Hand-over note: bomb-disposal robot, police and rescue customers

I spent the day with a regional disposal team. They need a tracked robot with a manipulator arm, so that nobody has to walk up to a suspect bag. The teams we know would take about 12 a year. It is a premium product: reliability sells it, and price comes second.

**What it handles**
- It lifts 40 kg off the ground 750 mm ahead of its own front. It can also set that load down up to 500 mm clear of its flank.
- It grips things up to 220 mm wide.
- If power fails, it stops and keeps hold of the load.

**Where it goes**
- Doorways of 800 mm, and lift cars 1.4 m deep with the arm raised.
- Public steps 120 mm high and 330 mm deep, and slopes of 25 degrees.
- At least 0.4 m/s on the flat.
- 250 kg at most, the limit of the loading ramps in their vans.
- Outdoors all year, -20 to +40 °C. It is hosed down after a job, so IP65.

**Power and control**
- 24 V, to suit the supply in their vans, and four hours of work on a charge.
- Radio control, and control by cable from 150 m where radio is forbidden.
- The operator works from pictures and sound alone.
- It must power and fire three of their own tools. Each takes 24 V, 0.5 A through a five-pole M12 plug. No single action or single fault may fire one.

The team services the robot itself, in a garage with hand tools. They want to reach the batteries without any tools, and to change a worn track without dismantling the vehicle.

## Design

**What 40 kg at arm's length asks**

The load sits far outside the vehicle, so tipping and joint torque come first. I give the arm 750 mm from shoulder to elbow, 500 mm to the wrist and 340 mm to the middle of the grip. The shoulder lies 178 mm behind the turret axis, so level reach is 750 + 500 + 340 - 178 = 1412 mm from that axis. The track's front is 457 mm ahead of it, which leaves 955 mm. On the ground, with the upper arm at its lowest 12 degrees below level, about 860 mm remain.

I allow 210 kg for the robot. By estimate its centre lies 100 mm behind the turret axis with the arm stretched ahead. The front road wheels stand 184 mm ahead of the axis:
- tipping about them: 40 x (1412 - 184) = 49 kg m, against 210 x 284 mm = 60 kg m. That is too close.
- with a support 367 mm ahead: 42 against 98 kg m.

The controller therefore keeps the robot's moment at 1.5 times the load's or more. It works both out from the joints' encoders and a tilt sensor on the control board, takes whatever the jaws hold as 40 kg, and counts the support only once its actuator has run right down. Without the support it takes both about the front bogies' axle, 95 mm ahead of the turret axis, because the hull can nod 4 degrees on that axle before the bogies' stops bear. The robot then has 210 x 195 mm = 41 kg m, which on the level stops the load 41 / 1.5 / 40 = 0.68 m ahead of the axle, or about 780 mm from the turret axis. Arm, turret, nose and tracks stop at the limit, and can then only move away from it.

**A nose that goes up for kerbs and down for stairs**

A fixed low nose has its wheel centre 91 mm up, so a 120 mm step meets it above the axle, where only friction on the riser could lift it. A fixed raised nose climbs the step, but leaves only 545 mm of track on the ground. The step edges lie 351 mm apart along the flight, and two of them are always under the track only if it bears on 702 mm.

So the front idler moves. Raised, its centre is 193 mm up. Lowered by 21.5 degrees it reaches the ground, and the track bears on 728 mm. The same movement gives the forward support for lifting.

Idler and return roller share one lever frame that rocks on the front bogie's axle. The roller rises as the idler falls, and the track stretches by only about 0.8%. A self-locking 5 kN actuator pushes both frames on a lever of 157 mm: 785 N m. Four road wheels a side sit on two rocking bogies.

On 25 degrees with the load, each sprocket needs 250 x 9.81 x sin 25° x 0.102 m / 2 = 53 N m, plus rolling drag. The motors give 70 N m at 48 rpm, which is 0.51 m/s.

**Shoulder: a screw**

At level the shoulder carries (40 x 1.59 + 16 x 0.375 + 5 x 1.0 + 11 x 1.37) x 9.81 = 880 N m, with my estimates for the arm's masses. A reducer on the axis would need twice the elbow's torque, in another special unit. A screw actuator pushing a crank does it with a 20 x 5 ball screw, its ends machined to order.

Its lever is 93 mm at level and 34 mm near upright, so the worst case is the raised arm with the forearm level: 425 N m / 0.034 m = 12.5 kN. The motor's 15 N m gives 2π x 15 / 0.005 x 0.85 = 16 kN. A sliding screw at 38% efficiency would give 7 kN. A ball screw runs back, so the motor has a brake. Two long springs ease the weight.

**Two beams, with the forearm between them**

A single upper beam would carry the forearm on one side and be twisted by it. Two beams 128 mm apart take the forearm between them. They are channels 88 mm high, milled from 6061 bar. If one beam carried everything, it would see about 760 N m / 15.4 cm³ = 49 MPa, against a yield of 240.

The elbow reducer is 76 mm long and its motor 94 mm, too long to stand in line in 128 mm. The elbow and wrist motors therefore lie in two cross tubes, which also tie the beams, and drive by chains inside the beams and forearm.

| Axis | Needed | Available |
|---|---|---|
| Elbow | 40 x 9.81 x 0.84 + 79 = 409 N m | 450 N m |
| Wrist | 40 x 9.81 x 0.34 + 13 = 146 N m | 150 N m |
| Turret | 754 N m x sine of the slope | 190 N m, so 14 degrees at full reach |

Roll has 45 N m. The turret runs on a crossed roller bearing, 80 x 165 x 22 mm, with a 62-tooth gear and a 21-tooth pinion. The far end of the pinion's shaft has its own bearing.

**A grip that needs no current**

Parallel fingers keep the pads square from about 1 to 250 mm. Friction jaws should hold twice the load: with rubber at a friction of 0.7, that takes 2 x 392 / (2 x 0.7) = 560 N a jaw. On fingers of 114 mm it is 128 N m for both, and on their gears' 22 mm radius 5.8 kN, with which a Tr 12 x 2 screw pulls a double rack. At its rated 96 N m the jaw motor would reach 420 N a jaw and hold only 1.5 times the load. So the controller closes the jaws near the motor's peak, at 128 of 140 N m, and then cuts the current. The screw locks itself and keeps the grip. A gear tooth then bears 2.9 kN, or 170 MPa at its root, against a yield of at least 650. The price is speed: full opening takes about 24 s.

**Materials and processes for twelve robots a year**

No die pays at this volume, so shapes come from sheet, bar and plate.
- Hull: 5052 aluminium, a folded 5 mm tub between 8 mm sides, laser-cut and welded. The turret's and axles' seats are cut after welding, because welding moves them.
- Beams, forearm and housings: milled or turned 6061.
- Lever plates, bogies and rails: S355. Gears: hardened 42CrMo4.
- Tracks and tyres: rubber pressed in two-plate moulds, the only moulds I need. A polyamide cord ply carries the track's pull.
- Track sprockets: acetal, turned and milled.

Motors, reducers, bearings, chains, screws, cameras, batteries and drivers are bought. The elbow and wrist reducers are made to order.

**Wiring, and tools that must not fire by accident**

Five cables rise through the turret's bore. Two 9 mm harnesses run inside the beams and cross the joints in braided hoses. In the left beam the harness lies flat, 11 x 5.5 mm, and clips hold it clear of the chain.

Each tool channel is fused and runs through two change-over relays in series, which short its socket until both have pulled in. Each relay is worked by its own processor, from its own button at the operator's hand. With a single relay, one that stuck would fire the tool once the channels were armed. With two, one stuck relay, one stray processor or one pressed button leaves the socket shorted. All channels are dead until the stop button is out, the watchdog is fed, the key at the stern is turned and a second pulse train holds the arming relay in.

**Building and servicing it**

The hull is welded, machined and painted. Then come track drives, turret drive, lever frames with the bogies, and electronics. The arm goes on in three sections built on a bench, because each beam slides onto its shoulder journal from outside: the left beam with both cross tubes and the elbow reducer, the forearm, then the right beam. The hand follows.

Ten wing screws open the deck, and two more free the batteries' holding bar. The front one stands only 11 mm from the opening's edge, so the deck is notched there to let its wings turn. The leads' clamps open by hand, and each 19 kg battery lifts out with the turret slewed aside. For a track change, the idler's axle and the middle post of the rail unbolt.

**Check against the brief**

- 40 kg at 750 mm ahead: reach met, about 860 mm on the ground with the idlers down, or 810 mm for a load 220 mm wide, as long as its centre lies at the middle of the pads. The lift itself isn't shown: the wrist has 150 N m for 146, on estimated masses, so it waits for the third trial below.
- 500 mm beside the flank: reach and tipping met. I limit the full load there to 1000 mm from the turret axis, 630 mm clear of the wider side. About the track's edge that is 40 x 0.67 = 27 kg m, against at least 210 x 0.33 - 20 for the arm = 49 kg m. At full reach sideways the margin against tipping is only about 1.1.
- Grip of 220 mm: met, 250 mm. The force at the pads, and wet or oily loads, are to be tested.
- Holding without power: met by brakes and self-locking screws. Stopping on a lost radio link is to be tested.
- Doorway: met, about 730 mm. Lift: met, 1255 mm with the arm raised and the forearm folded down.
- Mass: 210 kg of the 250 is my allowance; the parts are to be added up and the robot weighed. Speed: met, 0.51 m/s.
- Steps and slope: torque and track length suffice; traction is to be tested. Tipping on 25 degrees is to be worked out, from the height of the centre of mass. At full reach the turret needs 754 x sin 25° = 319 N m there and has 190: open, until it gets a stronger drive or the team agrees to draw the arm in before slewing.
- IP65 and temperature: to be tested.
- 24 V: met. Four hours: drained that fast, 60 Ah of lead-acid give about 50, so 24 V x 50 Ah / 4 h allows a mean of 300 W; to be tested, and cold will shorten it.
- Cable control: length met, 200 m on the reel. Radio range: to be tested. The operator's console isn't in the model yet.
- Pictures and sound: four cameras and two microphones; the view while driving is to be tested.
- Tools: three sockets, each behind layered arming and two relays; the single-fault rule is to be tested, fault by fault.
- Batteries without tools: met, by wing screws on the cover and the holding bar, and by clamps that open by hand. How far the radio's cables let the cover swing aside is to be tested.
- Track change: to be tested. The track's horns are 26 mm high, and over the return roller only 21 mm are free under the rail, so the track must be tipped there. If it won't pass, the rail must go up by at least 5 mm.
- Service with hand tools: the screws take hex keys and spanners; which pressed bearings need more is to be worked out.
- Reliability: not shown; reducers, chains and tracks need a life calculation and an endurance run.
- Cost: not costed.

Weak spots: 450 N m is much for a 90 mm reducer, and the wrist has little in hand. The elbow folds to 143 degrees only and the mast head stands 942 mm high, so the robot travels tall. No camera is kept for driving alone.

**Next**

Four trials hold up the release:

1. Grip: measure the force that the jaws reach near the motor's peak, against 560 N a jaw.
2. Tipping: try the controller's limit with the full load, sideways, with the nose up and on slopes.
3. Elbow and wrist: prove both reducers at 1.25 times the load, 491 and 180 N m, or take larger ones, which the model below doesn't have.
4. Tools: make each single fault in turn, with lamps in the place of tools.

design.py (build123d, millimetres) builds the pieces and their assembly, and ends with product, the parts list, where each made piece names the folder of its shop programs. Its other words: bodies: what moves as one, the first standing still; joins: how the copies of a body hold; joints: a tree, each at 0 in the pose drawn; loops: pins that close a linkage; couples: gears, screws, belts and cables; springs: their two ends; cables: drawn only; order: each copy with the way it comes from, and how far; show: about six seconds of the product at work; yearly: how many are made in a year; spec: the ratings, loads, sizes and flows of such a product; drives: what moves each axis; tools: tool points with their payload; tolerances: datums, sizes and fits that matter, by piece. Part 1 of 6:

FILE: design.py
"""MRK-27 tracked bomb-disposal robot. The turret axis is x = y = 0, the nose points to -y, the robot's left is +x."""
import math
from contextlib import contextmanager
from functools import cache

from build123d import *


# ---- Pose
TURRET_TURN, UPPER_RISE, FORE_RISE, HAND_RISE, ROLL_TURN, MAST_TURN = -8, 66, -38, -4, -8, 8

# ---- Hull; side views are (y, z)
HULL_X, SIDE_T, SKIN_T, SKIN_R, DECK_T = 205, 8, 5, 7, 8
INNER_X = HULL_X - SIDE_T
DECK_Z, FLOOR_Z, STERN_Y = 312, 90, 630
BROW, NOSE, CHIN, KEEL = (-146, DECK_Z), (-264, 283), (-247, 200), (-135, FLOOR_Z)
CHIN_SEAM, RECESS_END = 28, 55  # along the lower nose plate
RECESS_X, RECESS_Y, RECESS_KNEE = 36, -136, 243
NOSE_LOOP_R, NOSE_LOOP_DROP, NOSE_LOOP_L, NOSE_GLAND_Z = 23, 42, 50, 262  # the nose actuator's lead lies in a slack loop under it
LOBE_X = (RECESS_X + SIDE_T + INNER_X) / 2
LOBE_W = INNER_X - RECESS_X - SIDE_T
HATCH, HATCH_T, HATCH_AT, HATCH_SCREWS = (136, 92), 2, 52, [(x, y) for x in (-62, 62) for y in (-40, 40)]
COVER_Y, COVER, OPENING, COVER_T = 358, (404, 468), (366, 432), 3
GASKET_SHEET, GASKET_T = 3, 2  # closed-cell foam, as cut and as squeezed
COVER_SCREWS = [(x, y) for x in (-190, 190) for y in (-190, 0, 190)] + [(x, y) for x in (-100, 100) for y in (-225, 225)]
COVER_Z = DECK_Z + GASKET_T + COVER_T
RADIO_AT, RADIO, RADIO_SCREWS = (0, 526), (112, 84, 42), [(x, y) for x in (-49, 49) for y in (-35, 35)]
AERIAL_X, AERIAL_Y, AERIAL_L, AERIAL_LEAN, AERIAL_SCREWS = 146, 606, 500, 6, [(-21, 0), (21, 0)]
AERIAL_BLADE, AERIAL_TIES = (28, 5), (90, 185)
RADIO_ROOF, RADIO_GLAND_Z, RADIO_FEET = 10, 22, [(x, y) for x in (-24, 24) for y in (-27, 27)]
RADIO_GLANDS = [(1, -20, 5), (-1, -20, 6), (1, 20, 3), (-1, 0, 6), (-1, 20, 3)]  # side, y, cable
RADIO_WAYS = [(-5, 0, 6), (5, 0, 6)]  # the cables in the cover's grommet
ISOLATOR_AT, ARMING_AT, CHARGER_AT, BREATHER_AT, VENT_AT = (-120, 262), (-60, 240), (120, 280), (0, 288), (50, 288)  # (x, z) on the stern
LAMP_AT = (163, 3)
BATTERY, BATTERY_X, BATTERY_Y = (175, 242, 190), 91, 286  # EN 50342 case L2
BATTERY_POSTS = [(0, BATTERY_Y - 133), (0, BATTERY_Y + 133)]
WING_ROOM = 34  # the deck's opening is notched, so that the wing screw on the front post can turn
TRAY_Y, TRAY, TRAY_T, TRAY_POST = 497, (356, 134), 4, 105
TRAY_POSTS = [(x, y) for x in (-168, 168) for y in (-57, 0)]
DRIVER_X, DRIVER_SCREWS = (-108, -22), [(x, y) for x in (-30, 30) for y in (-56, 56)]
BOARD_AT, BOARD, BOARD_SCREWS = (68, 0), (80, 130), [(x, y) for x in (-35, 35) for y in (-60, 60)]
CONTACTOR_AT, CONTACTOR_SCREWS = (135, 25), [(0, -30), (0, 30)]

# ---- Running gear
TRACK_X, TRACK_W, BELT_T, CLEAT_H, CLEAT_GAP = 280, 100, 8, 5, 11
PLY_W, PLY_T = 96, 1.2  # polyamide cord fabric, 250 N a mm of width
RIB_W, RIB_H = 46, 2
HORN_H, HORN_W, HORN_BASE, HORN_TIP, SPROCKET_TEETH = 26, 16, 25, 16, 15
WHEEL_R, ROLLER_R, SPROCKET_R = 78, 47, 98
WHEEL_X, WHEEL_W, TYRE_W, CAP_T = 238, 84, 31, 3
WHEEL_HUB, ROLLER_HUB = 110, 82
WHEEL_Z = WHEEL_R + BELT_T + CLEAT_H
BOGIES, BOGIE_REACH = [(-95, 140), (272, 140)], 89
PIVOT = BOGIES[0]
BOGIE_DROP = PIVOT[1] - WHEEL_Z
SPROCKET, IDLER, ROLLER = (551, 146), (-366, 193), (95, 238)
AXLE_D, AXLE_PCD, BUSH_D, BUSH_FLANGE, LEVER_T, ROCKER_T = 25, 52, 29, 4, 6, 12
LEVER_X, ROCKER_X, ROCKER_HUB = (209.5, 332), 220, 103.5
LEVER_GAP = LEVER_X[1] - LEVER_X[0] - LEVER_T
LEVER_SPACERS = [(-168, 220), (-117, 219)]  # the front one stands nearer to the road wheel, which it clears with the idler down
LEVER_DROP, BOGIE_SWING = 21.5, 4  # degrees: to the idler on the ground, and to a bogie's stop
STOP_R, STOP_D, STOP_SPIGOT, STOP_WASHER_T, STOP_ANGLE, SPOT_FACE = 58, 14, 16, 4, -29, 0.5
CROSS_BARS = [((-313, 170), 30), ((-283, 183), 20)]
BAR_SPIGOT = 16
NOSE_PIN, NOSE_EYE, NOSE_PIN_D, CRANK_X = (-172, 280), (-335, 228), 12, 9
DRIVE_PCD, SPROCKET_PCD, SPROCKET_BORE, SPROCKET_HALF, SPROCKET_CAP = 98, 100, 84, 48, 116
DRIVE_BEARINGS, DRIVE_SEAL, DRIVE_HUB = (40, 64), 79, 89  # out from the hull's side
DRIVE_HEX, DRIVE_HEX_L, DRIVE_COUPLING = 21, 20, 44

# ---- Rails, reel and mast
RAIL_X, RAIL_Z, RAIL_D, RAIL_WALL, RAIL_ENDS = 344, 330, 22, 2, (-305, 700)
STAND_Y, POST_Y, STAY_Z, BRACE_D, EAR_T, EAR_SCREWS = (-146, 556), 238, 215, 20, 10, [(0, -30), (0, -46)]
POST_Z, POST_SPIGOT, FOOT_SCREWS = (204, 303), 3, [(-20, 0), (20, 0)]
REEL, REEL_X, REEL_T, REEL_D, REEL_RIM, TETHER_D = (730, 378), 228, 6, 124, 6, 4
REEL_FELT, REEL_CRANK, REEL_FLATS, REEL_STUB = (60, 24, 5), 55, 9, 12  # the drag washer's outside, bore and thickness; the crank's throw and seat
REEL_BARS, REEL_BAR_D = [(-46, 70), (47, 78), (-46, -66), (47, -70)], 20
REEL_SCREWS, DRUM_PCD = [(606, 286), (606, 250)], 44
MAST_AT, MAST_BOX, MAST_Z, MAST_TOP, MAST_D = (-332, 606), (60, 56), (274, 384), 868, 22
MAST_GLAND, MAST_NECK, MAST_WELL, MAST_SEAL = 76, 38, 19, (26, 4)
MAST_CLAMP, CLAMP_T, CLAMP_PROUD, CLAMP_GAP, CLAMP_SCREWS = (48, 46), 16, 3, 1, [(y, z) for y in (-17.5, 17.5) for z in (-15, 15)]
MAST_SCREWS = [(x, y) for x in (-24, 24) for y in (-17, 17)]

# ---- Turret
RING_D, RING_TOP, RING_SPIGOT, LEDGE_Z = 244, 327, 190, 294
SLEW_PLAY = 0.15  # in the milled seat of the turret's bearing
SLEW, ROLL_BEARING = (80, 165, 22, 97, 148, 10, 5), (35, 95, 15, 45, 83, 8, 4)  # bore, outside, width, bolt circles, holes, thread
TABLE_D, TABLE_Z, FLANGE_D, FLANGE_T, FOOT_D, FOOT_Z = 230, 328, 254, 8, 196, 346
FLANGE_BOLTS = [(107 * math.cos(math.radians(a + b)), 107 * math.sin(math.radians(a + b))) for a in (45, 135, 225, 315) for b in (-5, 5)]
TURRET_GEARS, TURRET_GEAR_Z, TURRET_MOTOR_Z = (2, 21, 62), 248, 230  # module and teeth
TURRET_CD = TURRET_GEARS[0] * (TURRET_GEARS[1] + TURRET_GEARS[2]) / 2
TURRET_WAYS = [(12, -10, 6), (-6, 10, 9), (6, 10, 9), (17, 2, 4), (-17, 2, 4)]  # the cables in the turret's bore
LEDGE_BORE, LEDGE_T, BRACKET_T, BRACKET_R, BRACKET_ANGLES, BRACKET_DOWEL = 134, 12, 12, 75, (54, 90), 63
PINION_FACE, BRIDGE_SCREWS, BRIDGE_DOWELS = 22, [(-6, -37), (-6, 37), (34, 0)], [(12, -36), (12, 36)]  # from the pinion's axis
CHEEK_X, CHEEK_T, CHEEK_SCREWS, CHEEK_FOOT, CHEEK_PLATE = 43, 12, (-66, -40, 0, 40, 66), (-112, 84), (18, 414)
CHEEK_DOWELS = (-53, 53)
SHOULDER, LIFT_PIN, TIE_BAR, PIN_D = (178, 503), (-100, 385), (-102, 356), 25
JUNCTION, JUNCTION_SCREWS, JUNCTION_L = (98, 398), [(-12, -13), (12, 13)], 42
JOURNAL_PCD, POD_X, POD_W, POD_R, POD_DROP, POD_SCREWS = 42, 104, 48, 38, 101, [(-6.5, 0), (6.5, 0)]
POD_LID_SCREWS = [(0, 33), (-33, -20), (33, -20), (-33, -95), (33, -95)]
POD_SENSOR, POD_DIAL, POD_WAY, ANCHOR = -31, -68, -82, (60, 68)

# ---- Arm; places on a link are (along, up)
CHAIN_P, CHAIN_TEETH, CHAIN_ROLLER, CHAIN_KEY_Z = 9.525, 15, 6.35, 6.5  # ISO 606 chain 06B-1
ELBOW_CHAIN, WRIST_CHAIN, FORE_CHAIN, JAW_CHAIN = 73, 27, 105, 13  # centre distances in half pitches
UPPER_L, FORE_L = 750, FORE_CHAIN * CHAIN_P / 2
ELBOW_MOTOR_S, WRIST_MOTOR_S = UPPER_L - ELBOW_CHAIN * CHAIN_P / 2, UPPER_L - WRIST_CHAIN * CHAIN_P / 2
BEAM_X, BEAM_W, BEAM_R, BEAM_FLOOR, BEAM_RIM, LID_T, CHAIN_ROOM = 64, 27, 44, 4, 7, 3, 28.5
CHAIN_X, FORE_CHAIN_X = 75.5, -35
BEAM_SCREWS = [(s, t) for s in (25, 190, 355, 520, 685) for t in (-1, 1)]
CRANK_PIN, CRANK_T, CRANK_SCREWS = (70, 62), 8, [(52, -20), (52, 20), (150, 8), (150, -14)]
CRANK_DOWEL_D, CRANK_DOWELS = 10, [(52, 0), (136, -3)]
BOX_S, BOX_L, BOX_W, BOX_H, BOX_SCREWS, BOX_PORT = (205, 632), 66, 38, 22, [(60, -12), (60, 12)], 26
HARNESS_D, HARNESS_FLAT, HARNESS_T, HARNESS_SLOT = 9, (11, 5.5), 31, (36, 12)  # in the left beam it lies flat between chain and cover, so far from the middle
ELBOW_BOX_T, BEAM_PLATE = 22, (306, -20)
SPRING_X, SPRING_PIN, SPRING_D = 78, (652, 80), 16
DRUM_D, REDUCER_PCD, WRIST_REDUCER_D, WRIST_PCD, SPACER_T = 90, 70, 80, 60, 5
REDUCER_ANGLES = (-90, -54, -18, 18, 54, 90)
DOWEL_D, DOWEL_ANGLES, DOWEL_GRIP = 6, (-108, 108, -36, 36), 9  # four at the elbow's reducer, the first two elsewhere; their length in a reducer
DOWEL_SLIP, HARD_DOWEL = 6.1, (DOWEL_D, 24)  # the reamed hole that goes over a reducer's dowels, and their size: they carry torque
TENSIONER, TENSIONER_S = (56, 37.4, 21), {"Elbow": 466, "Wrist": 686, "Forearm": 80}
ELBOW_TENSIONER_H = 15  # it turns under the harness and its clips
CLIP_WALL, CLIP_SCREW, BEAM_CLIPS, CLIP_BAY = 1.5, 9, [(s, HARNESS_T + 2) for s in (312, 396, 480, 564)], (56, 20, 12)
ELBOW_PLATE_S, ELBOW_PLATE_SCREWS, COVER_PLUGS, FORE_PLUGS = (615, 730), 690, [(412, -13), (420, 27)], [(294, -23), (284, 14)]
ELBOW_BARREL, WRIST_BARREL, BARREL_LIP, BARREL_CAP, BARREL_PCD, BARREL_GLAND = 70, 56, 5, 2, 40, -41  # the place of the barrels' ferrules
BARREL_SPIGOT, BARREL_SCREW_Z = 14, 8  # a cap's length in its barrel, and from the beam to the four screws that hold it there
BOSS_H, BOSS_W = 12, 20
FORE_X, FORE_W, FORE_R, FORE_BOSS, FORE_BOSS_S, FORE_BLEND, FORE_BEVEL = -20, 28, 45, 10, 66, 8, 1
FORE_SCREWS = [(s, t) for s in (50, 183, 317, 450) for t in (-1, 1)]
FORE_BOX_S, WRIST_BOX, WRIST_PLATE_S = 156, (367, -5, 125), 345
DUCT_S, DUCT_W, DUCT_H, DUCT_SCREWS = (152, 394), 60, 11, [(s, t) for s in (164, 264, 364) for t in (-24, 24)]
WRIST_PLATE_SCREWS = [(410, 1), (416, -18), (448, 22), (448, 4)]
ELBOW_CAP, WRIST_CAP, CAP_PCD, CAP_H = 62, 80, 48, {"Elbow cap": 12, "Wrist cap": 17}
BEAM_TIES, FORE_TIE, LIFT_TIE = (178, 570), 134, 205

# ---- Shoulder actuator; z runs from its lower pin to its eye
LIFT_GEARS, LIFT_CASE, LIFT_LID, LIFT_TUBE_END, LIFT_SHUT = (1.5, 36, 36), (16, 42), 10, 238, 256
LIFT_CD, LIFT_FACE, LIFT_FLOOR = LIFT_GEARS[0] * LIFT_GEARS[1], 10, 8
THRUST_FLOAT = 0.3  # end float of the lift screw and of the jaw screw between their thrust bearings
LIFT_TUBE, LIFT_ROD, LIFT_ROD_Z, LIFT_EYE, LIFT_LUG, ROD_EYE = 60, 50, 62, 30, 19, 44
LIFT_SOCKET, ROD_BUSH, ROD_WIPER = (56, 14), (55, LIFT_ROD, 40), (56, 5)
LIFT_LEAD, BALL_SCREW, BALL_NUT, BALL_FLANGE, BALL_PCD = 5, (20, 180), (33, 37), (49.5, 8), 41  # diameters and lengths
SCREW_SEAT, SCREW_THREAD, LIFT_THRUST = 17, 13, (47, 30, 4)  # the screw's keyed and M10 lengths; needle thrust bearing AXK 3047 with its washers
LIFT_SCREWS, LIFT_BREATHER = [(x, y) for y in (-27, LIFT_CD / 2, LIFT_CD + 27) for x in (-27, 27)], (0, LIFT_CD + 23)

# ---- Hand; u runs ahead from the wrist axis
HAND_X, GEARBOX_U, GEARBOX_L, GEARBOX_WALL, ROLL_U = 18, 46, 25, 6, 91
JAW_MOTOR_W, JAW_CHAIN_U = JAW_CHAIN * CHAIN_P / 2, 59.5
JAW_KEY_Z, JAW_HUB = 8.5, 12  # from the chain's plane to the sprockets' set screws, which stand clear of the chain, and to their hubs' ends
ROLL_GEARS, ROLL_GEAR_U, ROLL_FACE, ROLL_DOWELS = (1.5, 19, 45), 72, 9, [(-42, 0), (28, -35)]
ROLL_CD = ROLL_GEARS[0] * (ROLL_GEARS[1] + ROLL_GEARS[2]) / 2
GEARBOX_SCREWS, HAND_LID_SCREWS = [(-13, 33), (13, 33), (0, -22)], [(-27, 88), (27, 88), (66, 18), (66, -18)]
PALM_U, PALM_T, PALM_H, PLATE_T, PALM_SCREWS = ROLL_U + ROLL_BEARING[2], 11, 21.5, 6, (-51, -22, 22, 51)
PALM_W, PALM_ACCESS, SHROUD_L, SHROUD_SCREW_U = 116, (165.5, 210.5), 56, 14
JAW_GEAR, JAW_GEAR_FACE, RACK_PITCH_X, RACK_TEETH, RACK_REAR = (2, 22), 26, 14, 7, 5.5  # module and teeth; the rack's rear end is so many teeth behind the pivots
JAW_LEAD, JAW_NUT, JAW_FLANGE, JAW_NUT_SCREWS = 2, (18, 40), (22, 42, 5), [(0, -15), (0, 15)]  # Tr 12 x 2
COLLAR_U, COLLAR_T, JAW_THRUST = ROLL_U + 6, 3, (26, 12, 4)  # needle thrust bearing AXK 1226 with its washers
JAW_GEAR_R, RACK_P, JAW_RANGE = JAW_GEAR[0] * JAW_GEAR[1] / 2, math.pi * JAW_GEAR[0], (-8, 72)
INNER_PIVOT, OUTER_PIVOT, FINGER_L, FINGER_PIN, FINGER_DOWELS = (PALM_U + 49, RACK_PITCH_X + JAW_GEAR_R), (PALM_U + 2, 82), 114, 8, [(-12, 0), (12, 0)]
NOSE_BLOCK_U, NOSE_BLOCK_T, NOSE_BOLT_U, JAW_FACE, JAW_L, JAW_ROOM, PAD_SCREWS = PALM_U + 93, 24, PALM_U + 110, -59.5, 160, 30, (100, 128)
PAD, PAD_T, LINING, LINING_PROUD = (84, 34), 5, (24, 3), 1  # the rubber's width and thickness
SOCKET_X, SOCKET_W, SHROUD_PLUGS, CAMERA_PLUGS = sum(PALM_SCREWS[:2]) / 2, 16, [(u, 85) for u in (-4, 18)], [(-16, z) for z in (8, 52)]
SCOOP_X, SCOOP_W, SCOOP_FLOOR, SCOOP_SLOPE = (80, JAW_L - 14), 36, JAW_FACE + 10, 50
CAMERA, CAMERA_U, CAMERA_LIFT, CAMERA_FEET = (58, 44, 88), 126, 28, (26, 62)
CAMERA_SCREWS = [(x, y) for x in (-25, 25) for y in (-18, 18)]
FINDER, FINDER_U, STRAP_SCREWS, FINDER_SCREWS, GEARBOX_TOP = (68, 42, 100), -122, (-14, 14), (-22, 22), 94
TILT_GLAND, TILT_WAY, TILT_CAMERA, TILT_SLEEVE, TILT_SCREW = 20, 60, 72, (30, 24, 18.5, 2.5), 11  # the sleeve's outside, bore, length and floor
TILT_X, TILT_BOX, TILT_SCREWS, GLAND_PLATE = 134, (102, 42, 35), [(x, y) for x in (4, 98) for y in (-17, 17)], (38, 27, 1.5)

# ---- Geared motors: diameter, length, shaft, shaft length, key from, key length, pilot, bolt circle, thread
MOTORS = {"Track": (80, 196, 19, 36, 7, 25, 47, 70, 5), "Turret": (80, 126, 20, 50, 9, 28, 47, 70, 5), "Lift": (45, 156, 12, 32, 14, 16, 24, 36, 4),
          "Elbow": (62, 94, 12, 27, 14, 12, 22, 40, 4), "Wrist": (48, 94, 12, 27, 14, 12, 22, 40, 4), "Roll": (42, 104, 12, 43, 18, 16, 22, 35, 3),
          "Jaw": (36, 112, 12, 26, 13, 12, 20, 29, 3), "Camera": (24, 40, 6, 24, 0, 0, 8, 17, 2.5)}
MOTORS["Pan"] = MOTORS["Camera"]  # with its socket on the side

# ---- Standard sizes
PITCH = {2.5: 0.45, 3: 0.5, 4: 0.7, 5: 0.8, 6: 1, 8: 1.25, 10: 1.5, 12: 1.5}  # M12 is the glands' fine thread
PANEL_PITCH = 1  # M16 x 1 and M22 x 1, for the stop button, the isolator and the arming switch
CLEAR = {2.5: 2.9, 3: 3.4, 4: 4.5, 5: 5.5, 6: 6.6, 8: 9, 10: 11}  # ISO 273
CAP_HEAD = {2.5: 4.5, 3: 5.5, 4: 7, 5: 8.5, 6: 10, 8: 13, 10: 16}
HEXAGON = {4: (7, 2.8), 6: (10, 4), 8: (13, 5.3), 10: (16, 6.4)}
BEARINGS = {"6801": (12, 21, 5), "6802": (15, 24, 5), "6001": (12, 28, 8), "6002": (15, 32, 9), "6004": (20, 42, 12), "6005": (25, 47, 12), "3205": (25, 52, 20.6), "3804": (20, 32, 10)}
CIRCLIPS = {12: (11.5, 1), 15: (14.3, 1), 20: (19, 1.2), 25: (23.9, 1.2)}  # DIN 471: groove, thickness
KEYS = {12: (4, 1.5), 19: (6, 2.5), 20: (6, 2.5)}  # DIN 6885: width, height over the shaft
PIN_BUSH, GEAR_BUSH, MAST_BUSH, PALM_BUSH, NOSE_BUSH = (28, 25, 30), (28, 25, 10), (23, 20, 15), (14, 12, 10), (10, 8, 10)  # ISO 3547 wrapped bushes: outside, bore, length
PRESS, CLOSING = {12: 0.04, 16: 0.06, 29: 0.07, 56: 0.08}, 0.04  # interference by diameter, and how far it closes a bush
LEAD_IN, RUN, TIGHT, BACKLASH, DEEP = 0.5, 0.06, 0.012, 0.12, 1.5  # TIGHT: a bearing's N7 seat; DEEP: more counterbore, for more thread
OVER_DOWEL = {6: 6.02, 10: 10.02}  # the oversize reamer for a piece that goes over two pressed dowels
SLIDE, SLIDE_ENDS = 0.03, {"Turret": 11, "Roll": 9}  # off a shaft that slides into a bearing, and the length of such a seat on a motor's shaft
LOW = (Align.CENTER, Align.CENTER, Align.MIN)
HIGH = (Align.CENTER, Align.CENTER, Align.MAX)


# ======== Sketches and features
def polar(r, angle):
    return (r * math.cos(math.radians(angle)), r * math.sin(math.radians(angle)))


def ring(pcd, count, start=0):
    return [polar(pcd / 2, start + k * 360 / count) for k in range(count)]


def moved(points, by):
    return [(x + by[0], y + by[1]) for x, y in points]


def rel(point, origin):
    return (point[0] - origin[0], point[1] - origin[1])


def heading(a, b):
    return math.degrees(math.atan2(b[1] - a[1], b[0] - a[0]))


def toward(a, b, length):
    return moved([polar(length, heading(a, b))], a)[0]


def outline(*corners):
    """A face through corners (x, y) or (x, y, radius)."""
    edges, ends = [], []
    for before, corner, after in zip(corners[-1:] + corners[:-1], corners, corners[1:] + corners[:1]):
        p = Vector(corner[:2])
        u, v = (Vector(before[:2]) - p).normalized(), (Vector(after[:2]) - p).normalized()
        r, half = corner[2] if len(corner) > 2 else 0, math.acos(max(-1, min(1, u.dot(v)))) / 2
        ends.append((p + u * (r / math.tan(half)), p + v * (r / math.tan(half))))
        if r:
            edges.append(Edge.make_three_point_arc(ends[-1][0], p + (u + v).normalized() * (r / math.sin(half) - r), ends[-1][1]))
    edges += [Edge.make_line(a[1], b[0]) for a, b in zip(ends, ends[1:] + ends[:1]) if (a[1] - b[0]).length > 1e-6]
    face = Face(Wire(edges))
    return face if face.normal_at().Z > 0 else -face


def wrap(*circles):
    """The edges of a taut band round circles (x, y, r), counter-clockwise; a negative radius presses it in."""
    pairs = list(zip(circles, circles[1:] + circles[:1]))
    normals = [heading(a, b) - math.degrees(math.acos((a[2] - b[2]) / math.dist(a[:2], b[:2]))) for a, b in pairs]
    on = lambda c, angle: Vector(c[:2]) + Vector(polar(c[2], angle))
    edges = []
    for (a, b), leave, onward in zip(pairs, normals, normals[1:] + normals[:1]):
        sweep = (onward - leave) % 360 - 360 * (b[2] < 0)
        edges += [Edge.make_line(on(a, leave), on(b, leave)), Edge.make_three_point_arc(on(b, leave), on(b, leave + sweep / 2), on(b, onward))]
    return edges


def wrapped(*circles):
    return Face(Wire(wrap(*circles)))


def oblong(width, height, r, at=(0, 0)):
    return outline(*[(at[0] + x * width / 2, at[1] + y * height / 2, r) for x, y in ((-1, -1), (1, -1), (1, 1), (-1, 1))])


def hexagon(flats):
    return outline(*ring(flats / math.cos(math.pi / 6), 6))


def disc(d, at=(0, 0)):
    return Face(Wire.make_circle(d / 2, Plane((*at, 0))))


def around(face, count):
    return Sketch([face.rotate(Axis.Z, k * 360 / count) for k in range(count)])


def pad(face, z0, z1, mode=Mode.ADD, plane=Plane.XY):
    """Extrudes a sketch from z0 to z1 over a plane."""
    extrude(plane.offset(z0).location * face, z1 - z0, dir=plane.z_dir, mode=mode)


def pocket(face, z0, z1, plane=Plane.XY):
    pad(face, z0, z1, Mode.SUBTRACT, plane)


def spun(*points):
    """The solid of a half section (r, z[, radius]) about z."""
    return Solid.revolve(Plane.XZ.location * outline(*points), 360, Axis.Z)


def turned(outside, bore=(), z=0, edge=LEAD_IN):
    """Revolves steps (diameter, length) from z upward, outside and bore alike; every corner that stands out gets a lead-in chamfer."""
    def flank(steps):
        points, at = [], z
        for d, length in steps:
            points += [Vector(d / 2, at), Vector(d / 2, at + length)]
            at += length
        return points
    total = sum(length for _, length in outside)
    bore = [*bore[:-1], (bore[-1][0], total - sum(length for _, length in bore[:-1]))] if bore else [(0, total)]
    points, section = flank(outside) + flank(bore)[::-1], []
    for a, p, b in zip(points[-1:] + points[:-1], points, points[1:] + points[:1]):
        sharp = p.X > 0 and (p - a).cross(b - p).Z > 0 and min((p - a).length, (b - p).length) > 2.5 * edge
        section += [p + (a - p).normalized() * edge, p + (b - p).normalized() * edge] if sharp and edge else [p]
    add(spun(*[(p.X, p.Y) for p in section]))


def top(z, points=((0, 0),)):
    return [Pos(x, y, z) for x, y in points]


def under(z, points=((0, 0),)):
    return [Pos(x, y, z) * Rot(180, 0, 0) for x, y in points]


def facing(at, way, x_dir=None):
    return Plane(origin=at, x_dir=x_dir, z_dir=way).location


def radial(d, z, count=4):
    """Places round a cylinder about z."""
    return [facing((x, y, z), (x, y, 0), (0, 0, 1)) for x, y in ring(d, count)]


def sink(places, *section):
    """Cuts a hole of half section (r, depth) at each place."""
    add([place * spun((0, 0), *[(r, -depth) for r, depth in section], (0, -section[-1][1])) for place in places], mode=Mode.SUBTRACT)


def holes(d, depth, places):
    sink(places, (d / 2, 0), (d / 2, depth))


def seat(d, depth, places):
    """A bore with a lead-in."""
    sink(places, (d / 2 + LEAD_IN, 0), (d / 2, LEAD_IN), (d / 2, depth))


def tapped(m, depth, places):
    """A blind thread, with its tap drill three pitches deeper."""
    core = (m - PITCH[m]) / 2
    sink(places, (m / 2, 0), (m / 2, depth), (core, depth), (core, depth + 3 * PITCH[m]))


def sunk(m, depth, places):
    """Countersunk for ISO 10642."""
    sink(places, (1.12 * m, 0), (CLEAR[m] / 2, 1.12 * m - CLEAR[m] / 2), (CLEAR[m] / 2, depth))


def counterbored(m, depth, places, deeper=0):
    """Counterbored for ISO 4762."""
    head = m + 0.5 + deeper
    sink(places, (CAP_HEAD[m] / 2 + 0.5, 0), (CAP_HEAD[m] / 2 + 0.5, head), (CLEAR[m] / 2, head), (CLEAR[m] / 2, depth))


def circlip_groove(d, z):
    root, thick = CIRCLIPS[d]
    add(spun((root / 2, z), (d, z), (d, z + thick + 0.1), (root / 2, z + thick + 0.1)), mode=Mode.SUBTRACT)


def key_seat(d, z, length):
    """A DIN 6885 seat in a shaft, on its +x side."""
    width, proud = KEYS[d]
    pocket(oblong(width, length, width / 2, (0, z + length / 2)), d / 2 + proud - width, d, Plane.YZ)


def keyway(d, z0, z1):
    """A DIN 6885 way through a hub, on its +x side."""
    width, proud = KEYS[d]
    pocket(outline((0, -width / 2), (d / 2 + proud + 0.3, -width / 2), (d / 2 + proud + 0.3, width / 2), (0, width / 2)), z0, z1)


def set_screw_hole(m, z, r, depth=None):
    holes(m, depth or r, [facing((r, 0, z), (1, 0, 0))])


def involute(module, teeth, backlash=BACKLASH):
    """A 20 degree gear, with a tooth on +x."""
    pitch, pressure = module * teeth / 2, math.radians(20)
    base, tip, root = pitch * math.cos(pressure), pitch + module, pitch - 1.25 * module
    roll = lambda r: math.tan(math.acos(base / r)) - math.acos(base / r)
    half = lambda r: math.degrees((math.pi * module / 2 - backlash) / 2 / pitch + roll(pitch) - roll(max(r, base)))
    start, edges = max(base, root), []
    flank = [start, (start + tip) / 2, tip]
    for k in range(teeth):
        a, step = k * 360 / teeth, 360 / teeth
        for side in (-1, 1):
            edges.append(Edge.make_three_point_arc(*[polar(r, a + side * half(r)) for r in flank]))
            if start > root:
                edges.append(Edge.make_line(polar(root, a + side * half(root)), polar(start, a + side * half(root))))
        edges.append(Edge.make_three_point_arc(*[polar(tip, a + side * half(tip)) for side in (-1, 0, 1)]))
        edges.append(Edge.make_three_point_arc(polar(root, a + half(root)), polar(root, a + step / 2), polar(root, a + step - half(root))))
    return Face(Wire(edges))


def cut_teeth(module, teeth, z0, z1):
    pocket(Face(Wire.make_circle(module * (teeth + 6) / 2), [involute(module, teeth).outer_wire()]), z0, z1)


def folded(*points):
    """The section of hull sheet whose outside runs through the points, the metal lying to the left."""
    ways = [Vector(rel(b, a)).normalized() for a, b in zip(points, points[1:])]
    lefts = [Vector(-w.Y, w.X) for w in ways]
    mitres = [lefts[0], *[(a + b) / (1 + a.dot(b)) for a, b in zip(lefts, lefts[1:])], lefts[-1]]
    bends = [0, *[1 if a.cross(b).Z > 0 else -1 for a, b in zip(ways, ways[1:])], 0]
    outer = [(*p, abs(b) * SKIN_R + SKIN_T * (b > 0)) for p, b in zip(points, bends)]
    inner = [(p[0] + m.X * SKIN_T, p[1] + m.Y * SKIN_T, abs(b) * SKIN_R + SKIN_T * (b < 0)) for p, m, b in zip(points, mitres, bends)]
    return outline(*outer, *inner[::-1])


# ======== Hull: 5052 aluminium, TIG welded
BEND_R = SKIN_R + SKIN_T
TUB_LINE = (toward(CHIN, KEEL, CHIN_SEAM), KEEL, (STERN_Y, FLOOR_Z), (STERN_Y, DECK_Z - DECK_T))
LOBE_LINE = (toward(BROW, NOSE, 1.3), NOSE, CHIN, TUB_LINE[0])
RECESS_FOOT = toward(CHIN, KEEL, RECESS_END)
RECESS_LINE = ((RECESS_Y, DECK_Z), (RECESS_Y, RECESS_KNEE), toward(CHIN, KEEL, RECESS_END - SKIN_T - 0.02))
RECESS_GLAND = facing((-NOSE_LOOP_R, RECESS_Y + SKIN_T, NOSE_GLAND_Z), (0, 1, 0))
HATCH_PLACE = Pos(0, *toward(BROW, NOSE, HATCH_AT)) * Rot(heading(NOSE, BROW), 0, 0)
RAIL_SCREWS, STAY_SCREWS = [p for y in STAND_Y for p in moved(EAR_SCREWS, (y, RAIL_Z))], moved(FOOT_SCREWS, (POST_Y, STAY_Z))
BOGIE_STOPS = moved(BOGIES, polar(STOP_R, STOP_ANGLE))
ARMING_PLACE = facing((ARMING_AT[0], STERN_Y, ARMING_AT[1]), (0, 1, 0), (-1, 0, 0))


def stern(at):
    return facing((at[0], STERN_Y, at[1]), (0, 1, 0))


def make_hull_side(side):
    flip = lambda points: [(side * p[0], *p[1:]) for p in points]
    with BuildPart() as part:
        pad(outline(*flip([(*BROW, BEND_R), (*NOSE, BEND_R), (*CHIN, BEND_R), (*KEEL, BEND_R), (STERN_Y, FLOOR_Z, BEND_R), (STERN_Y, DECK_Z, 7)])), 0, SIDE_T)
        fillet(part.edges().group_by(Axis.Z)[-1], 6)
        holes(MOTORS["Track"][0] + 1, SIDE_T, top(SIDE_T, flip([SPROCKET])))
        holes(72, SPOT_FACE, under(0, flip(BOGIES)))  # the axles' seats are faced and reamed in line after welding
        seat(AXLE_D, SIDE_T, top(SIDE_T, flip(BOGIES)))
        holes(CLEAR[6], SIDE_T, top(SIDE_T, flip([p for b in BOGIES for p in moved(ring(AXLE_PCD, 4, 45), b)])))
        holes(6, SIDE_T, top(SIDE_T, flip(moved(ring(DRIVE_PCD, 6), SPROCKET) + RAIL_SCREWS + STAY_SCREWS + REEL_SCREWS)))
        seat(STOP_SPIGOT, SIDE_T, top(SIDE_T, flip(BOGIE_STOPS)))
    return part.part


def make_hull_side_left():
    return make_hull_side(1)


def make_hull_side_right():
    return make_hull_side(-1)


def make_hull_tub():
    with BuildPart() as part:
        pad(folded(*TUB_LINE), -INNER_X, INNER_X, plane=Plane.YZ)
        with Locations(Pos(0, *TUB_LINE[0]) * Rot(heading(CHIN, KEEL), 0, 0)):
            Box(2 * (RECESS_X + SIDE_T), 2 * (RECESS_END - CHIN_SEAM), 4 * SKIN_T, mode=Mode.SUBTRACT)  # the foot of the recess
        pocket(disc(22.3), -SKIN_T, 0, Plane(stern(ISOLATOR_AT)))
        pocket(disc(22.3) + oblong(3.2, 12.9, 0, (0, 6.45)), -SKIN_T, 0, Plane(ARMING_PLACE))  # IEC 60947 panel hole, 22 mm, with its notch
        holes(12, SKIN_T, [stern(CHARGER_AT), stern(BREATHER_AT), stern(VENT_AT)])
    return part.part


def make_nose_lobe():
    with BuildPart() as part:
        pad(folded(*LOBE_LINE), -LOBE_W / 2, LOBE_W / 2, plane=Plane.YZ)
        pocket(oblong(HATCH[0] - 24, HATCH[1] - 24, 8), -SKIN_T - 1, 1, Plane(HATCH_PLACE))
        holes(3, SKIN_T, [HATCH_PLACE * p for p in top(0, HATCH_SCREWS)])
    return part.part


def make_recess_cheek():
    with BuildPart() as part:
        pad(outline((RECESS_Y + SKIN_T, DECK_Z), (*BROW, BEND_R), (*NOSE, BEND_R), (*CHIN, BEND_R), RECESS_FOOT, moved([polar(9, heading(CHIN, KEEL) + 90)], RECESS_FOOT)[0], (RECESS_Y + SKIN_T, RECESS_KNEE - 2)), 0, SIDE_T)
        holes(NOSE_PIN_D + 0.2, SIDE_T, top(SIDE_T, [NOSE_PIN]))
    return part.part


def make_recess_wall():
    with BuildPart() as part:
        pad(folded(*RECESS_LINE), -RECESS_X, RECESS_X, plane=Plane.YZ)
        holes(12, SKIN_T, [RECESS_GLAND])  # for the actuator's lead
    return part.part


def make_deck():
    notch = RECESS_X + SIDE_T
    with BuildPart() as part:
        pad(outline((-INNER_X, BROW[0]), (-notch, BROW[0]), (-notch, RECESS_Y + SKIN_T), (notch, RECESS_Y + SKIN_T), (notch, BROW[0]), (INNER_X, BROW[0]), (INNER_X, STERN_Y), (-INNER_X, STERN_Y)), 0, DECK_T)
        pocket(oblong(*OPENING, 10, (0, COVER_Y)) + disc(WING_ROOM, BATTERY_POSTS[0]), 0, DECK_T)
        holes(RING_SPIGOT + 0.5, DECK_T, top(DECK_T))
        holes(5, DECK_T, top(DECK_T, moved(COVER_SCREWS, (0, COVER_Y))))
        holes(4, DECK_T, top(DECK_T, [p for s in (-1, 1) for p in moved(AERIAL_SCREWS, (s * AERIAL_X, AERIAL_Y))]))
        holes(12, DECK_T, top(DECK_T, [LAMP_AT]))
    return part.part


BRACKET_SCREWS = [polar(BRACKET_R, s * a) for a in BRACKET_ANGLES for s in (-1, 1)]
BRACKET_DOWELS = [polar(BRACKET_R, s * BRACKET_DOWEL) for s in (-1, 1)]


def make_turret_ring(stock=0):
    """The bearing's seat and all holes are cut after welding."""
    ledge = LEDGE_Z - DECK_Z
    with BuildPart() as part:
        turned([(RING_SPIGOT, LEDGE_T - ledge), (RING_D, RING_TOP - DECK_Z)], [(LEDGE_BORE, LEDGE_T + stock), (SLEW[1] + SLEW_PLAY - 2 * stock, SLEW[2] - stock), (TABLE_D + 1, 0)], ledge - LEDGE_T)  # the bearing's seat
        holes(5, LEDGE_T, top(ledge, ring(SLEW[4], SLEW[5])))
        sunk(5, LEDGE_T, top(ledge, BRACKET_SCREWS))
        holes(DOWEL_D, LEDGE_T, top(ledge, BRACKET_DOWELS))
    return part.part


def make_post(length, m):
    with BuildPart() as part:
        turned([(16, length)])
        tapped(m, 14, top(length))
    return part.part


def make_battery_post():
    return make_post(BATTERY[2] - 0.2, 5)


def make_tray_post():
    return make_post(TRAY_POST, 6)


def make_battery_frame():
    with BuildPart() as part:
        pad(oblong(2 * BATTERY_X + BATTERY[0] + 16, BATTERY[1] + 48, 6), 0, SKIN_T)
        for s in (-1, 1):
            pocket(oblong(BATTERY[0] + 1, BATTERY[1] + 1, 3, (s * BATTERY_X, 0)), 0, SKIN_T)
        holes(16.4, SKIN_T, top(SKIN_T, moved(BATTERY_POSTS, (0, -BATTERY_Y))))
    return part.part


def make_battery_bar():
    with BuildPart() as part:
        pad(oblong(44, BATTERY[1] + 44, 8), 0, SKIN_T)
        holes(CLEAR[5], SKIN_T, top(SKIN_T, moved(BATTERY_POSTS, (0, -BATTERY_Y))))
    return part.part


def make_tray():
    with BuildPart() as part:
        pad(oblong(*TRAY, 6), 0, TRAY_T)
        holes(CLEAR[6], TRAY_T, top(TRAY_T, TRAY_POSTS))
        holes(4, TRAY_T, top(TRAY_T, [p for x in DRIVER_X for p in moved(DRIVER_SCREWS, (x, 0))] + moved(CONTACTOR_SCREWS, CONTACTOR_AT)))
        holes(3, TRAY_T, top(TRAY_T, moved(BOARD_SCREWS, BOARD_AT)))
    return part.part


def make_control_board():
    with BuildPart() as part:
        pad(oblong(*BOARD, 0), 0, 1.6)
        holes(3.2, 1.6, top(1.6, BOARD_SCREWS))
    return part.part


def make_deck_cover():
    with BuildPart() as part:
        pad(oblong(*COVER, 6), 0, COVER_T)
        holes(CLEAR[5], COVER_T, top(COVER_T, COVER_SCREWS))
        holes(CLEAR[4], COVER_T, top(COVER_T, moved(RADIO_SCREWS, rel(RADIO_AT, (0, COVER_Y)))))
        holes(24, COVER_T, top(COVER_T, [rel(RADIO_AT, (0, COVER_Y))]))  # cable way
    return part.part


def make_cover_gasket():
    with BuildPart() as part:
        pad(oblong(*COVER, 6), 0, GASKET_SHEET)
        pocket(oblong(*OPENING, 10) + disc(WING_ROOM, rel(BATTERY_POSTS[0], (0, COVER_Y))), 0, GASKET_SHEET)
        holes(5.1, GASKET_SHEET, top(GASKET_SHEET, COVER_SCREWS))  # they close on the screws as the foam is squeezed
    return part.part

def make_hatch(button=False):
    with BuildPart() as part:
        pad(oblong(*HATCH, 5), 0, HATCH_T)
        holes(CLEAR[3], HATCH_T, top(HATCH_T, HATCH_SCREWS))
        if button:
            holes(16.2, HATCH_T, top(HATCH_T))  # IEC 60947 panel hole, 16 mm
    return part.part


def make_button_hatch():
    return make_hatch(True)


def make_hatch_gasket():
    with BuildPart() as part:
        pad(oblong(*HATCH, 5), 0, GASKET_SHEET)
        pocket(oblong(HATCH[0] - 24, HATCH[1] - 24, 8), 0, GASKET_SHEET)
        holes(3.1, GASKET_SHEET, top(GASKET_SHEET, HATCH_SCREWS))
    return part.part


def make_rating_plate():
    with BuildPart() as part:
        pad(oblong(56, 34, 2), 0, 1)
    return part.part


def make_data_plate():
    with BuildPart() as part:
        pad(oblong(46, 26, 2), 0, 1)
    return part.part


def make_radio_box():
    with BuildPart() as part:
        pad(oblong(*RADIO[:2], 5), 0, RADIO[2])
        fillet(part.edges().group_by(Axis.Z)[-1], 2)
        pocket(oblong(RADIO[0] - 24, RADIO[1] - 8, 9), 0, RADIO[2] - RADIO_ROOF)
        tapped(4, 10, under(0, RADIO_SCREWS))
        tapped(4, 6.5, under(RADIO[2] - RADIO_ROOF, RADIO_FEET))
        holes(12, 12, [facing((s * RADIO[0] / 2, y, RADIO_GLAND_Z), (s, 0, 0)) for s, y, _ in RADIO_GLANDS])
    return part.part


# ======== Running gear
TRACK_WHEELS = [(PIVOT[0] - BOGIE_REACH, WHEEL_Z, WHEEL_R), (BOGIES[1][0] + BOGIE_REACH, WHEEL_Z, WHEEL_R), (*SPROCKET, SPROCKET_R), (*ROLLER, ROLLER_R), (*IDLER, WHEEL_R)]
HUB_W = WHEEL_W - CAP_T
WHEEL_BEARINGS = (2, HUB_W - 4)  # the outer faces of the two bearings


def track_line(out):
    return wrap(*[(y, z, r + out) for y, z, r in TRACK_WHEELS])


@cache
def track_pitches():
    """A place on the cords' line for each horn, x along the track and y inward; the first lies straight behind the sprocket."""
    edges = track_line(BELT_T / 2)
    length = sum(e.length for e in edges)
    count = round(length / (2 * math.pi * (SPROCKET_R + BELT_T / 2) / SPROCKET_TEETH))
    first = sum(e.length for e in edges[:3]) - math.radians(heading(SPROCKET, tuple(edges[3] @ 0))) * (SPROCKET_R + BELT_T / 2)
    places = []
    for k in range(count):
        s, i = (first + k * length / count) % length, 0
        while s > edges[i].length:
            s, i = s - edges[i].length, i + 1
        way = edges[i] % (s / edges[i].length)
        places.append(Location(edges[i] @ (s / edges[i].length), (0, 0, heading((0, 0), tuple(way)))))
    return places


def make_track_ply():
    with BuildPart() as part:  # it carries the pull, and keeps the horns at the sprocket's pitch
        pad(Face(Wire(track_line((BELT_T + PLY_T) / 2)), [Wire(track_line((BELT_T - PLY_T) / 2))]), -PLY_W / 2, PLY_W / 2)
    return part.part


def make_track():
    # The ply is laid up between the raw rubber's sheets and cured into it; the two are drawn as one solid
    horn = outline((-HORN_BASE / 2 - 1, -1), (HORN_BASE / 2 + 1, -1), (HORN_TIP / 2, BELT_T / 2 + HORN_H, 3), (-HORN_TIP / 2, BELT_T / 2 + HORN_H, 3))
    gap = outline((-CLEAT_GAP / 2 + 1, -BELT_T / 2), (-CLEAT_GAP / 2 - 2, -BELT_T - CLEAT_H), (CLEAT_GAP / 2 + 2, -BELT_T - CLEAT_H), (CLEAT_GAP / 2 - 1, -BELT_T / 2))
    with BuildPart() as part:
        with BuildSketch(Plane.XY.offset(-TRACK_W / 2)):
            add(Face(Wire(track_line(BELT_T + CLEAT_H)), [Wire(track_line(0))]))
            add([place * gap for place in track_pitches()], mode=Mode.SUBTRACT)
        extrude(amount=TRACK_W)
        with BuildSketch(Plane.XY.offset(-HORN_W / 2)):
            add([place * horn for place in track_pitches()])
        extrude(amount=HORN_W)
        pad(Face(Wire(track_line(BELT_T + RIB_H)), [Wire(track_line(1))]), -RIB_W / 2, RIB_W / 2)
    return part.part


def make_hub(d, waist, bearing):
    _, outside, width = BEARINGS[bearing]
    with BuildPart() as part:
        turned([(d, TYRE_W), (waist, WHEEL_W - 2 * TYRE_W), (d, TYRE_W - CAP_T)], [(outside - TIGHT, WHEEL_BEARINGS[0] + width), (outside - 5, WHEEL_BEARINGS[1] - WHEEL_BEARINGS[0] - 2 * width), (outside - TIGHT, 0)])  # the bearings' seats
        tapped(3, 8, top(HUB_W, ring(0.62 * d, 3, 20)))
        if d == WHEEL_HUB:
            holes(22, HUB_W - 12, top(HUB_W, ring(0.64 * d, 6, 50)))  # lightening
    return part.part


def make_wheel_hub():
    return make_hub(WHEEL_HUB, 2 * (WHEEL_R - HORN_H - 3), "6004")


def make_roller_hub():
    return make_hub(ROLLER_HUB, 2 * (ROLLER_R - HORN_H - 2), "6002")


def make_tyre(r, hub):
    with BuildPart() as part:
        add(spun((hub / 2, 0), (r, 0, 2), (r, TYRE_W, 2), (hub / 2, TYRE_W)))
    return part.part


def make_wheel_tyre():
    return make_tyre(WHEEL_R, WHEEL_HUB)


def make_roller_tyre():
    return make_tyre(ROLLER_R, ROLLER_HUB)


def make_cap(hub, bore):
    with BuildPart() as part:
        pad(disc(hub - 1), 0, CAP_T)
        sunk(3, CAP_T, top(CAP_T, ring(0.62 * hub, 3, 20)))
        if bore:
            holes(bore, CAP_T, top(CAP_T))
    return part.part


def make_wheel_cap():
    return make_cap(WHEEL_HUB, 0)


def make_idler_cap():
    return make_cap(WHEEL_HUB, 22)


def make_roller_cap():
    return make_cap(ROLLER_HUB, 17)


def make_wheel_axle():
    collar = WHEEL_X + WHEEL_BEARINGS[0] - ROCKER_X - ROCKER_T
    with BuildPart() as part:
        turned([(20 - RUN, ROCKER_T), (26, collar), (20, HUB_W - WHEEL_BEARINGS[0] - 0.5)])
        circlip_groove(20, WHEEL_X + WHEEL_BEARINGS[1] - ROCKER_X)
    return part.part


def make_lever_axle(d, m):
    collar = WHEEL_X + WHEEL_BEARINGS[0] - LEVER_X[0] - LEVER_T
    with BuildPart() as part:
        turned([(d + 5, collar), (d, LEVER_GAP - collar)])
        circlip_groove(d, collar + WHEEL_BEARINGS[1] - WHEEL_BEARINGS[0])
        tapped(m, 2 * m, top(LEVER_GAP) + under(0))
    return part.part


def make_idler_axle():
    return make_lever_axle(20, 10)


def make_roller_axle():
    return make_lever_axle(15, 6)


def make_bar(d, length, m):
    """A round bar, tapped at both ends."""
    with BuildPart() as part:
        turned([(d, length)])
        tapped(m, 2 * m, top(length) + under(0))
    return part.part


def make_lever_spacer():
    return make_bar(20, LEVER_GAP, 6)


def make_cross_bar(d):
    spigot = (BAR_SPIGOT - 0.1, LEVER_T - 0.5)
    with BuildPart() as part:  # its spigots carry the actuator's force and moment into the levers; a jig holds them for welding
        turned([spigot, (d, 2 * LEVER_X[0]), spigot], z=-spigot[1])
        tapped(8, 19, top(2 * LEVER_X[0] + spigot[1]) + under(-spigot[1]))
    return part.part


def make_front_cross_bar():
    return make_cross_bar(CROSS_BARS[0][1])


def make_rear_cross_bar():
    return make_cross_bar(CROSS_BARS[1][1])


def make_sleeve(d, bore, length):
    with BuildPart() as part:
        turned([(d, length)], [(bore, 0)])
    return part.part


def make_idler_washer():
    return make_sleeve(38, CLEAR[10], 5)


def make_axle_washer():
    return make_sleeve(32, CLEAR[8], 3)


def make_bogie_spacer():
    return make_sleeve(34, AXLE_D + 0.2, ROCKER_X - BUSH_FLANGE - HULL_X - 0.5)


def make_bogie_axle(end):
    with BuildPart() as part:
        turned([(70, 9), (AXLE_D - RUN, end - INNER_X - SPOT_FACE)], z=-9)  # flanged inside the hull
        holes(6, 9, top(0, ring(AXLE_PCD, 4, 45)))
        tapped(8, 18, top(end - INNER_X - SPOT_FACE))
    return part.part


def make_front_axle():
    return make_bogie_axle(LEVER_X[1] + LEVER_T + 0.5)


def make_rear_axle():
    return make_bogie_axle(ROCKER_X + ROCKER_HUB + BUSH_FLANGE + 0.5)


def make_pivot_bush():
    with BuildPart() as part:
        turned([(BUSH_D + PRESS[BUSH_D], LEVER_T), (35, BUSH_FLANGE)], [(AXLE_D + CLOSING, 0)], -LEVER_T, 0.4)
    return part.part


def make_rocker():
    wheels = [(s * BOGIE_REACH, -BOGIE_DROP) for s in (-1, 1)]
    with BuildPart() as part:
        pad(wrapped((*wheels[0], 23), (0, -BOGIE_DROP - 45, -55), (*wheels[1], 23), (0, 0, 32)), 0, ROCKER_T)
        holes(38.3, ROCKER_T, top(ROCKER_T))
        holes(20, ROCKER_T, top(ROCKER_T, wheels))
        for angle in (STOP_ANGLE, 180 - STOP_ANGLE):  # the stop stands in the rear slot, on either side of the robot
            pocket(wrapped(*[(*polar(STOP_R, angle + s * BOGIE_SWING), STOP_D / 2 + 0.1) for s in (-1, 1)]), 0, ROCKER_T)
    return part.part


STOP_L = ROCKER_X + ROCKER_T + 0.5 - HULL_X


def make_bogie_stop():
    spigot = SIDE_T - 0.5
    with BuildPart() as part:  # of a 5 kN knock, its spigot takes the shear, and its flange, drawn up by an M10 bolt from inside the hull, the moment
        turned([(STOP_SPIGOT - RUN, spigot), (30, STOP_L - ROCKER_T - 1), (STOP_D, ROCKER_T + 1)], z=-spigot)
        tapped(10, 14, under(-spigot))
    return part.part


def make_stop_washer():
    return make_sleeve(28, CLEAR[10], STOP_WASHER_T)


def make_rocker_hub():
    with BuildPart() as part:
        turned([(38, ROCKER_HUB)], [(BUSH_D, 8), (AXLE_D + 1, ROCKER_HUB - 16), (BUSH_D, 0)])
    return part.part


def make_lever(inner):
    slope = heading(IDLER, ROLLER)
    with BuildPart() as part:
        pad(wrapped((*toward(IDLER, ROLLER, -34), 22), *[(*CROSS_BARS[0][0], 22)] * inner, (*PIVOT, 26), (*ROLLER, 17)), 0, LEVER_T)
        pocket(outline((-108, 215, 7), (-78, 152, 7), (52, 222, 4), (50, 235, 4)), 0, LEVER_T)
        pocket(Location(toward(IDLER, ROLLER, -12), (0, 0, slope)) * oblong(62, CLEAR[10], CLEAR[10] / 2), 0, LEVER_T)  # the tension slot
        holes(26, LEVER_T, top(LEVER_T, [(-140, 171)]))
        holes(BUSH_D, LEVER_T, top(LEVER_T, [PIVOT]))
        holes(CLEAR[6], LEVER_T, top(LEVER_T, [ROLLER, *LEVER_SPACERS]))
        if inner:
            holes(BAR_SPIGOT, LEVER_T, top(LEVER_T, [at for at, _ in CROSS_BARS]))
        else:
            pocket(outline((-310, 196, 6), (-310, 172, 6), (-195, 152, 7), (-190, 207, 7)), 0, LEVER_T)
    return part.part


def make_inner_lever():
    return make_lever(True)


def make_outer_lever():
    return make_lever(False)


def make_lever_crank():
    (front, front_d), (rear, rear_d) = CROSS_BARS
    with BuildPart() as part:
        pad(wrapped((*front, 22), (*rear, 17), (*NOSE_EYE, 15)), 0, LEVER_T)
        holes(front_d + 0.3, LEVER_T, top(LEVER_T, [front]))
        holes(rear_d + 0.3, LEVER_T, top(LEVER_T, [rear]))
        holes(NOSE_PIN_D, LEVER_T, top(LEVER_T, [NOSE_EYE]))
        pocket(outline((-332, 195, 3), (-296, 196, 3), (-326, 218, 3)), 0, LEVER_T)
    return part.part


def make_cross_bar_end():
    (front, front_d), (rear, rear_d) = CROSS_BARS
    with BuildPart() as part:  # it ties the bars' ends together, so that they carry the crank's moment in torsion
        pad(wrapped((*front, 21), (*rear, 16)), 0, LEVER_T)
        holes(front_d + 0.3, LEVER_T, top(LEVER_T, [front]))
        holes(rear_d + 0.3, LEVER_T, top(LEVER_T, [rear]))
    return part.part


def make_clevis_pin(grip, fit):
    with BuildPart() as part:
        turned([(NOSE_PIN_D + fit, grip + 4), (18, 3)], z=-grip - 4)
        circlip_groove(NOSE_PIN_D, -grip - 1.3)
    return part.part


def make_nose_pin():
    return make_clevis_pin(2 * (RECESS_X + SIDE_T), -RUN)  # it is pushed in by hand through the hatch, and bedded in sealant


def make_crank_pin():
    return make_clevis_pin(2 * (CRANK_X + LEVER_T), PRESS[NOSE_PIN_D])


def make_drive_housing():
    with BuildPart() as part:
        turned([(111, 10), (60, DRIVE_SEAL - 3)], [(47 - TIGHT, DRIVE_BEARINGS[0] + 12), (41, DRIVE_BEARINGS[1] - DRIVE_BEARINGS[0] - 12), (47 - TIGHT, 0)])
        holes(CLEAR[6], 10, top(10, ring(DRIVE_PCD, 6)))
        holes(CLEAR[5], 10, top(10, ring(MOTORS["Track"][7], 4, 45)))
    return part.part


def make_drive_shaft():
    bore, length, key_from, key_l = MOTORS["Track"][2:6]
    with BuildPart() as part:  # a closed hub takes the motor's shaft and key
        turned([(DRIVE_COUPLING, DRIVE_BEARINGS[0] - 6), (31, 1), (25, DRIVE_HUB + DRIVE_HEX_L - 0.5 - DRIVE_BEARINGS[0])], [(bore, length - 4.5), (0, 0)], 5, 0.3)
        circlip_groove(25, DRIVE_BEARINGS[1] + 12)
        keyway(bore, 4, key_from + key_l)
        holes(7, DRIVE_COUPLING / 2 - 6, [facing((DRIVE_COUPLING / 2, 0, key_from + key_l), (1, 0, 0))])  # the keyway's tool runs out here
        pocket(disc(30) - hexagon(DRIVE_HEX - RUN), DRIVE_HUB, DRIVE_HUB + DRIVE_HEX_L)
        tapped(8, 14, top(DRIVE_HUB + DRIVE_HEX_L - 0.5))
    return part.part
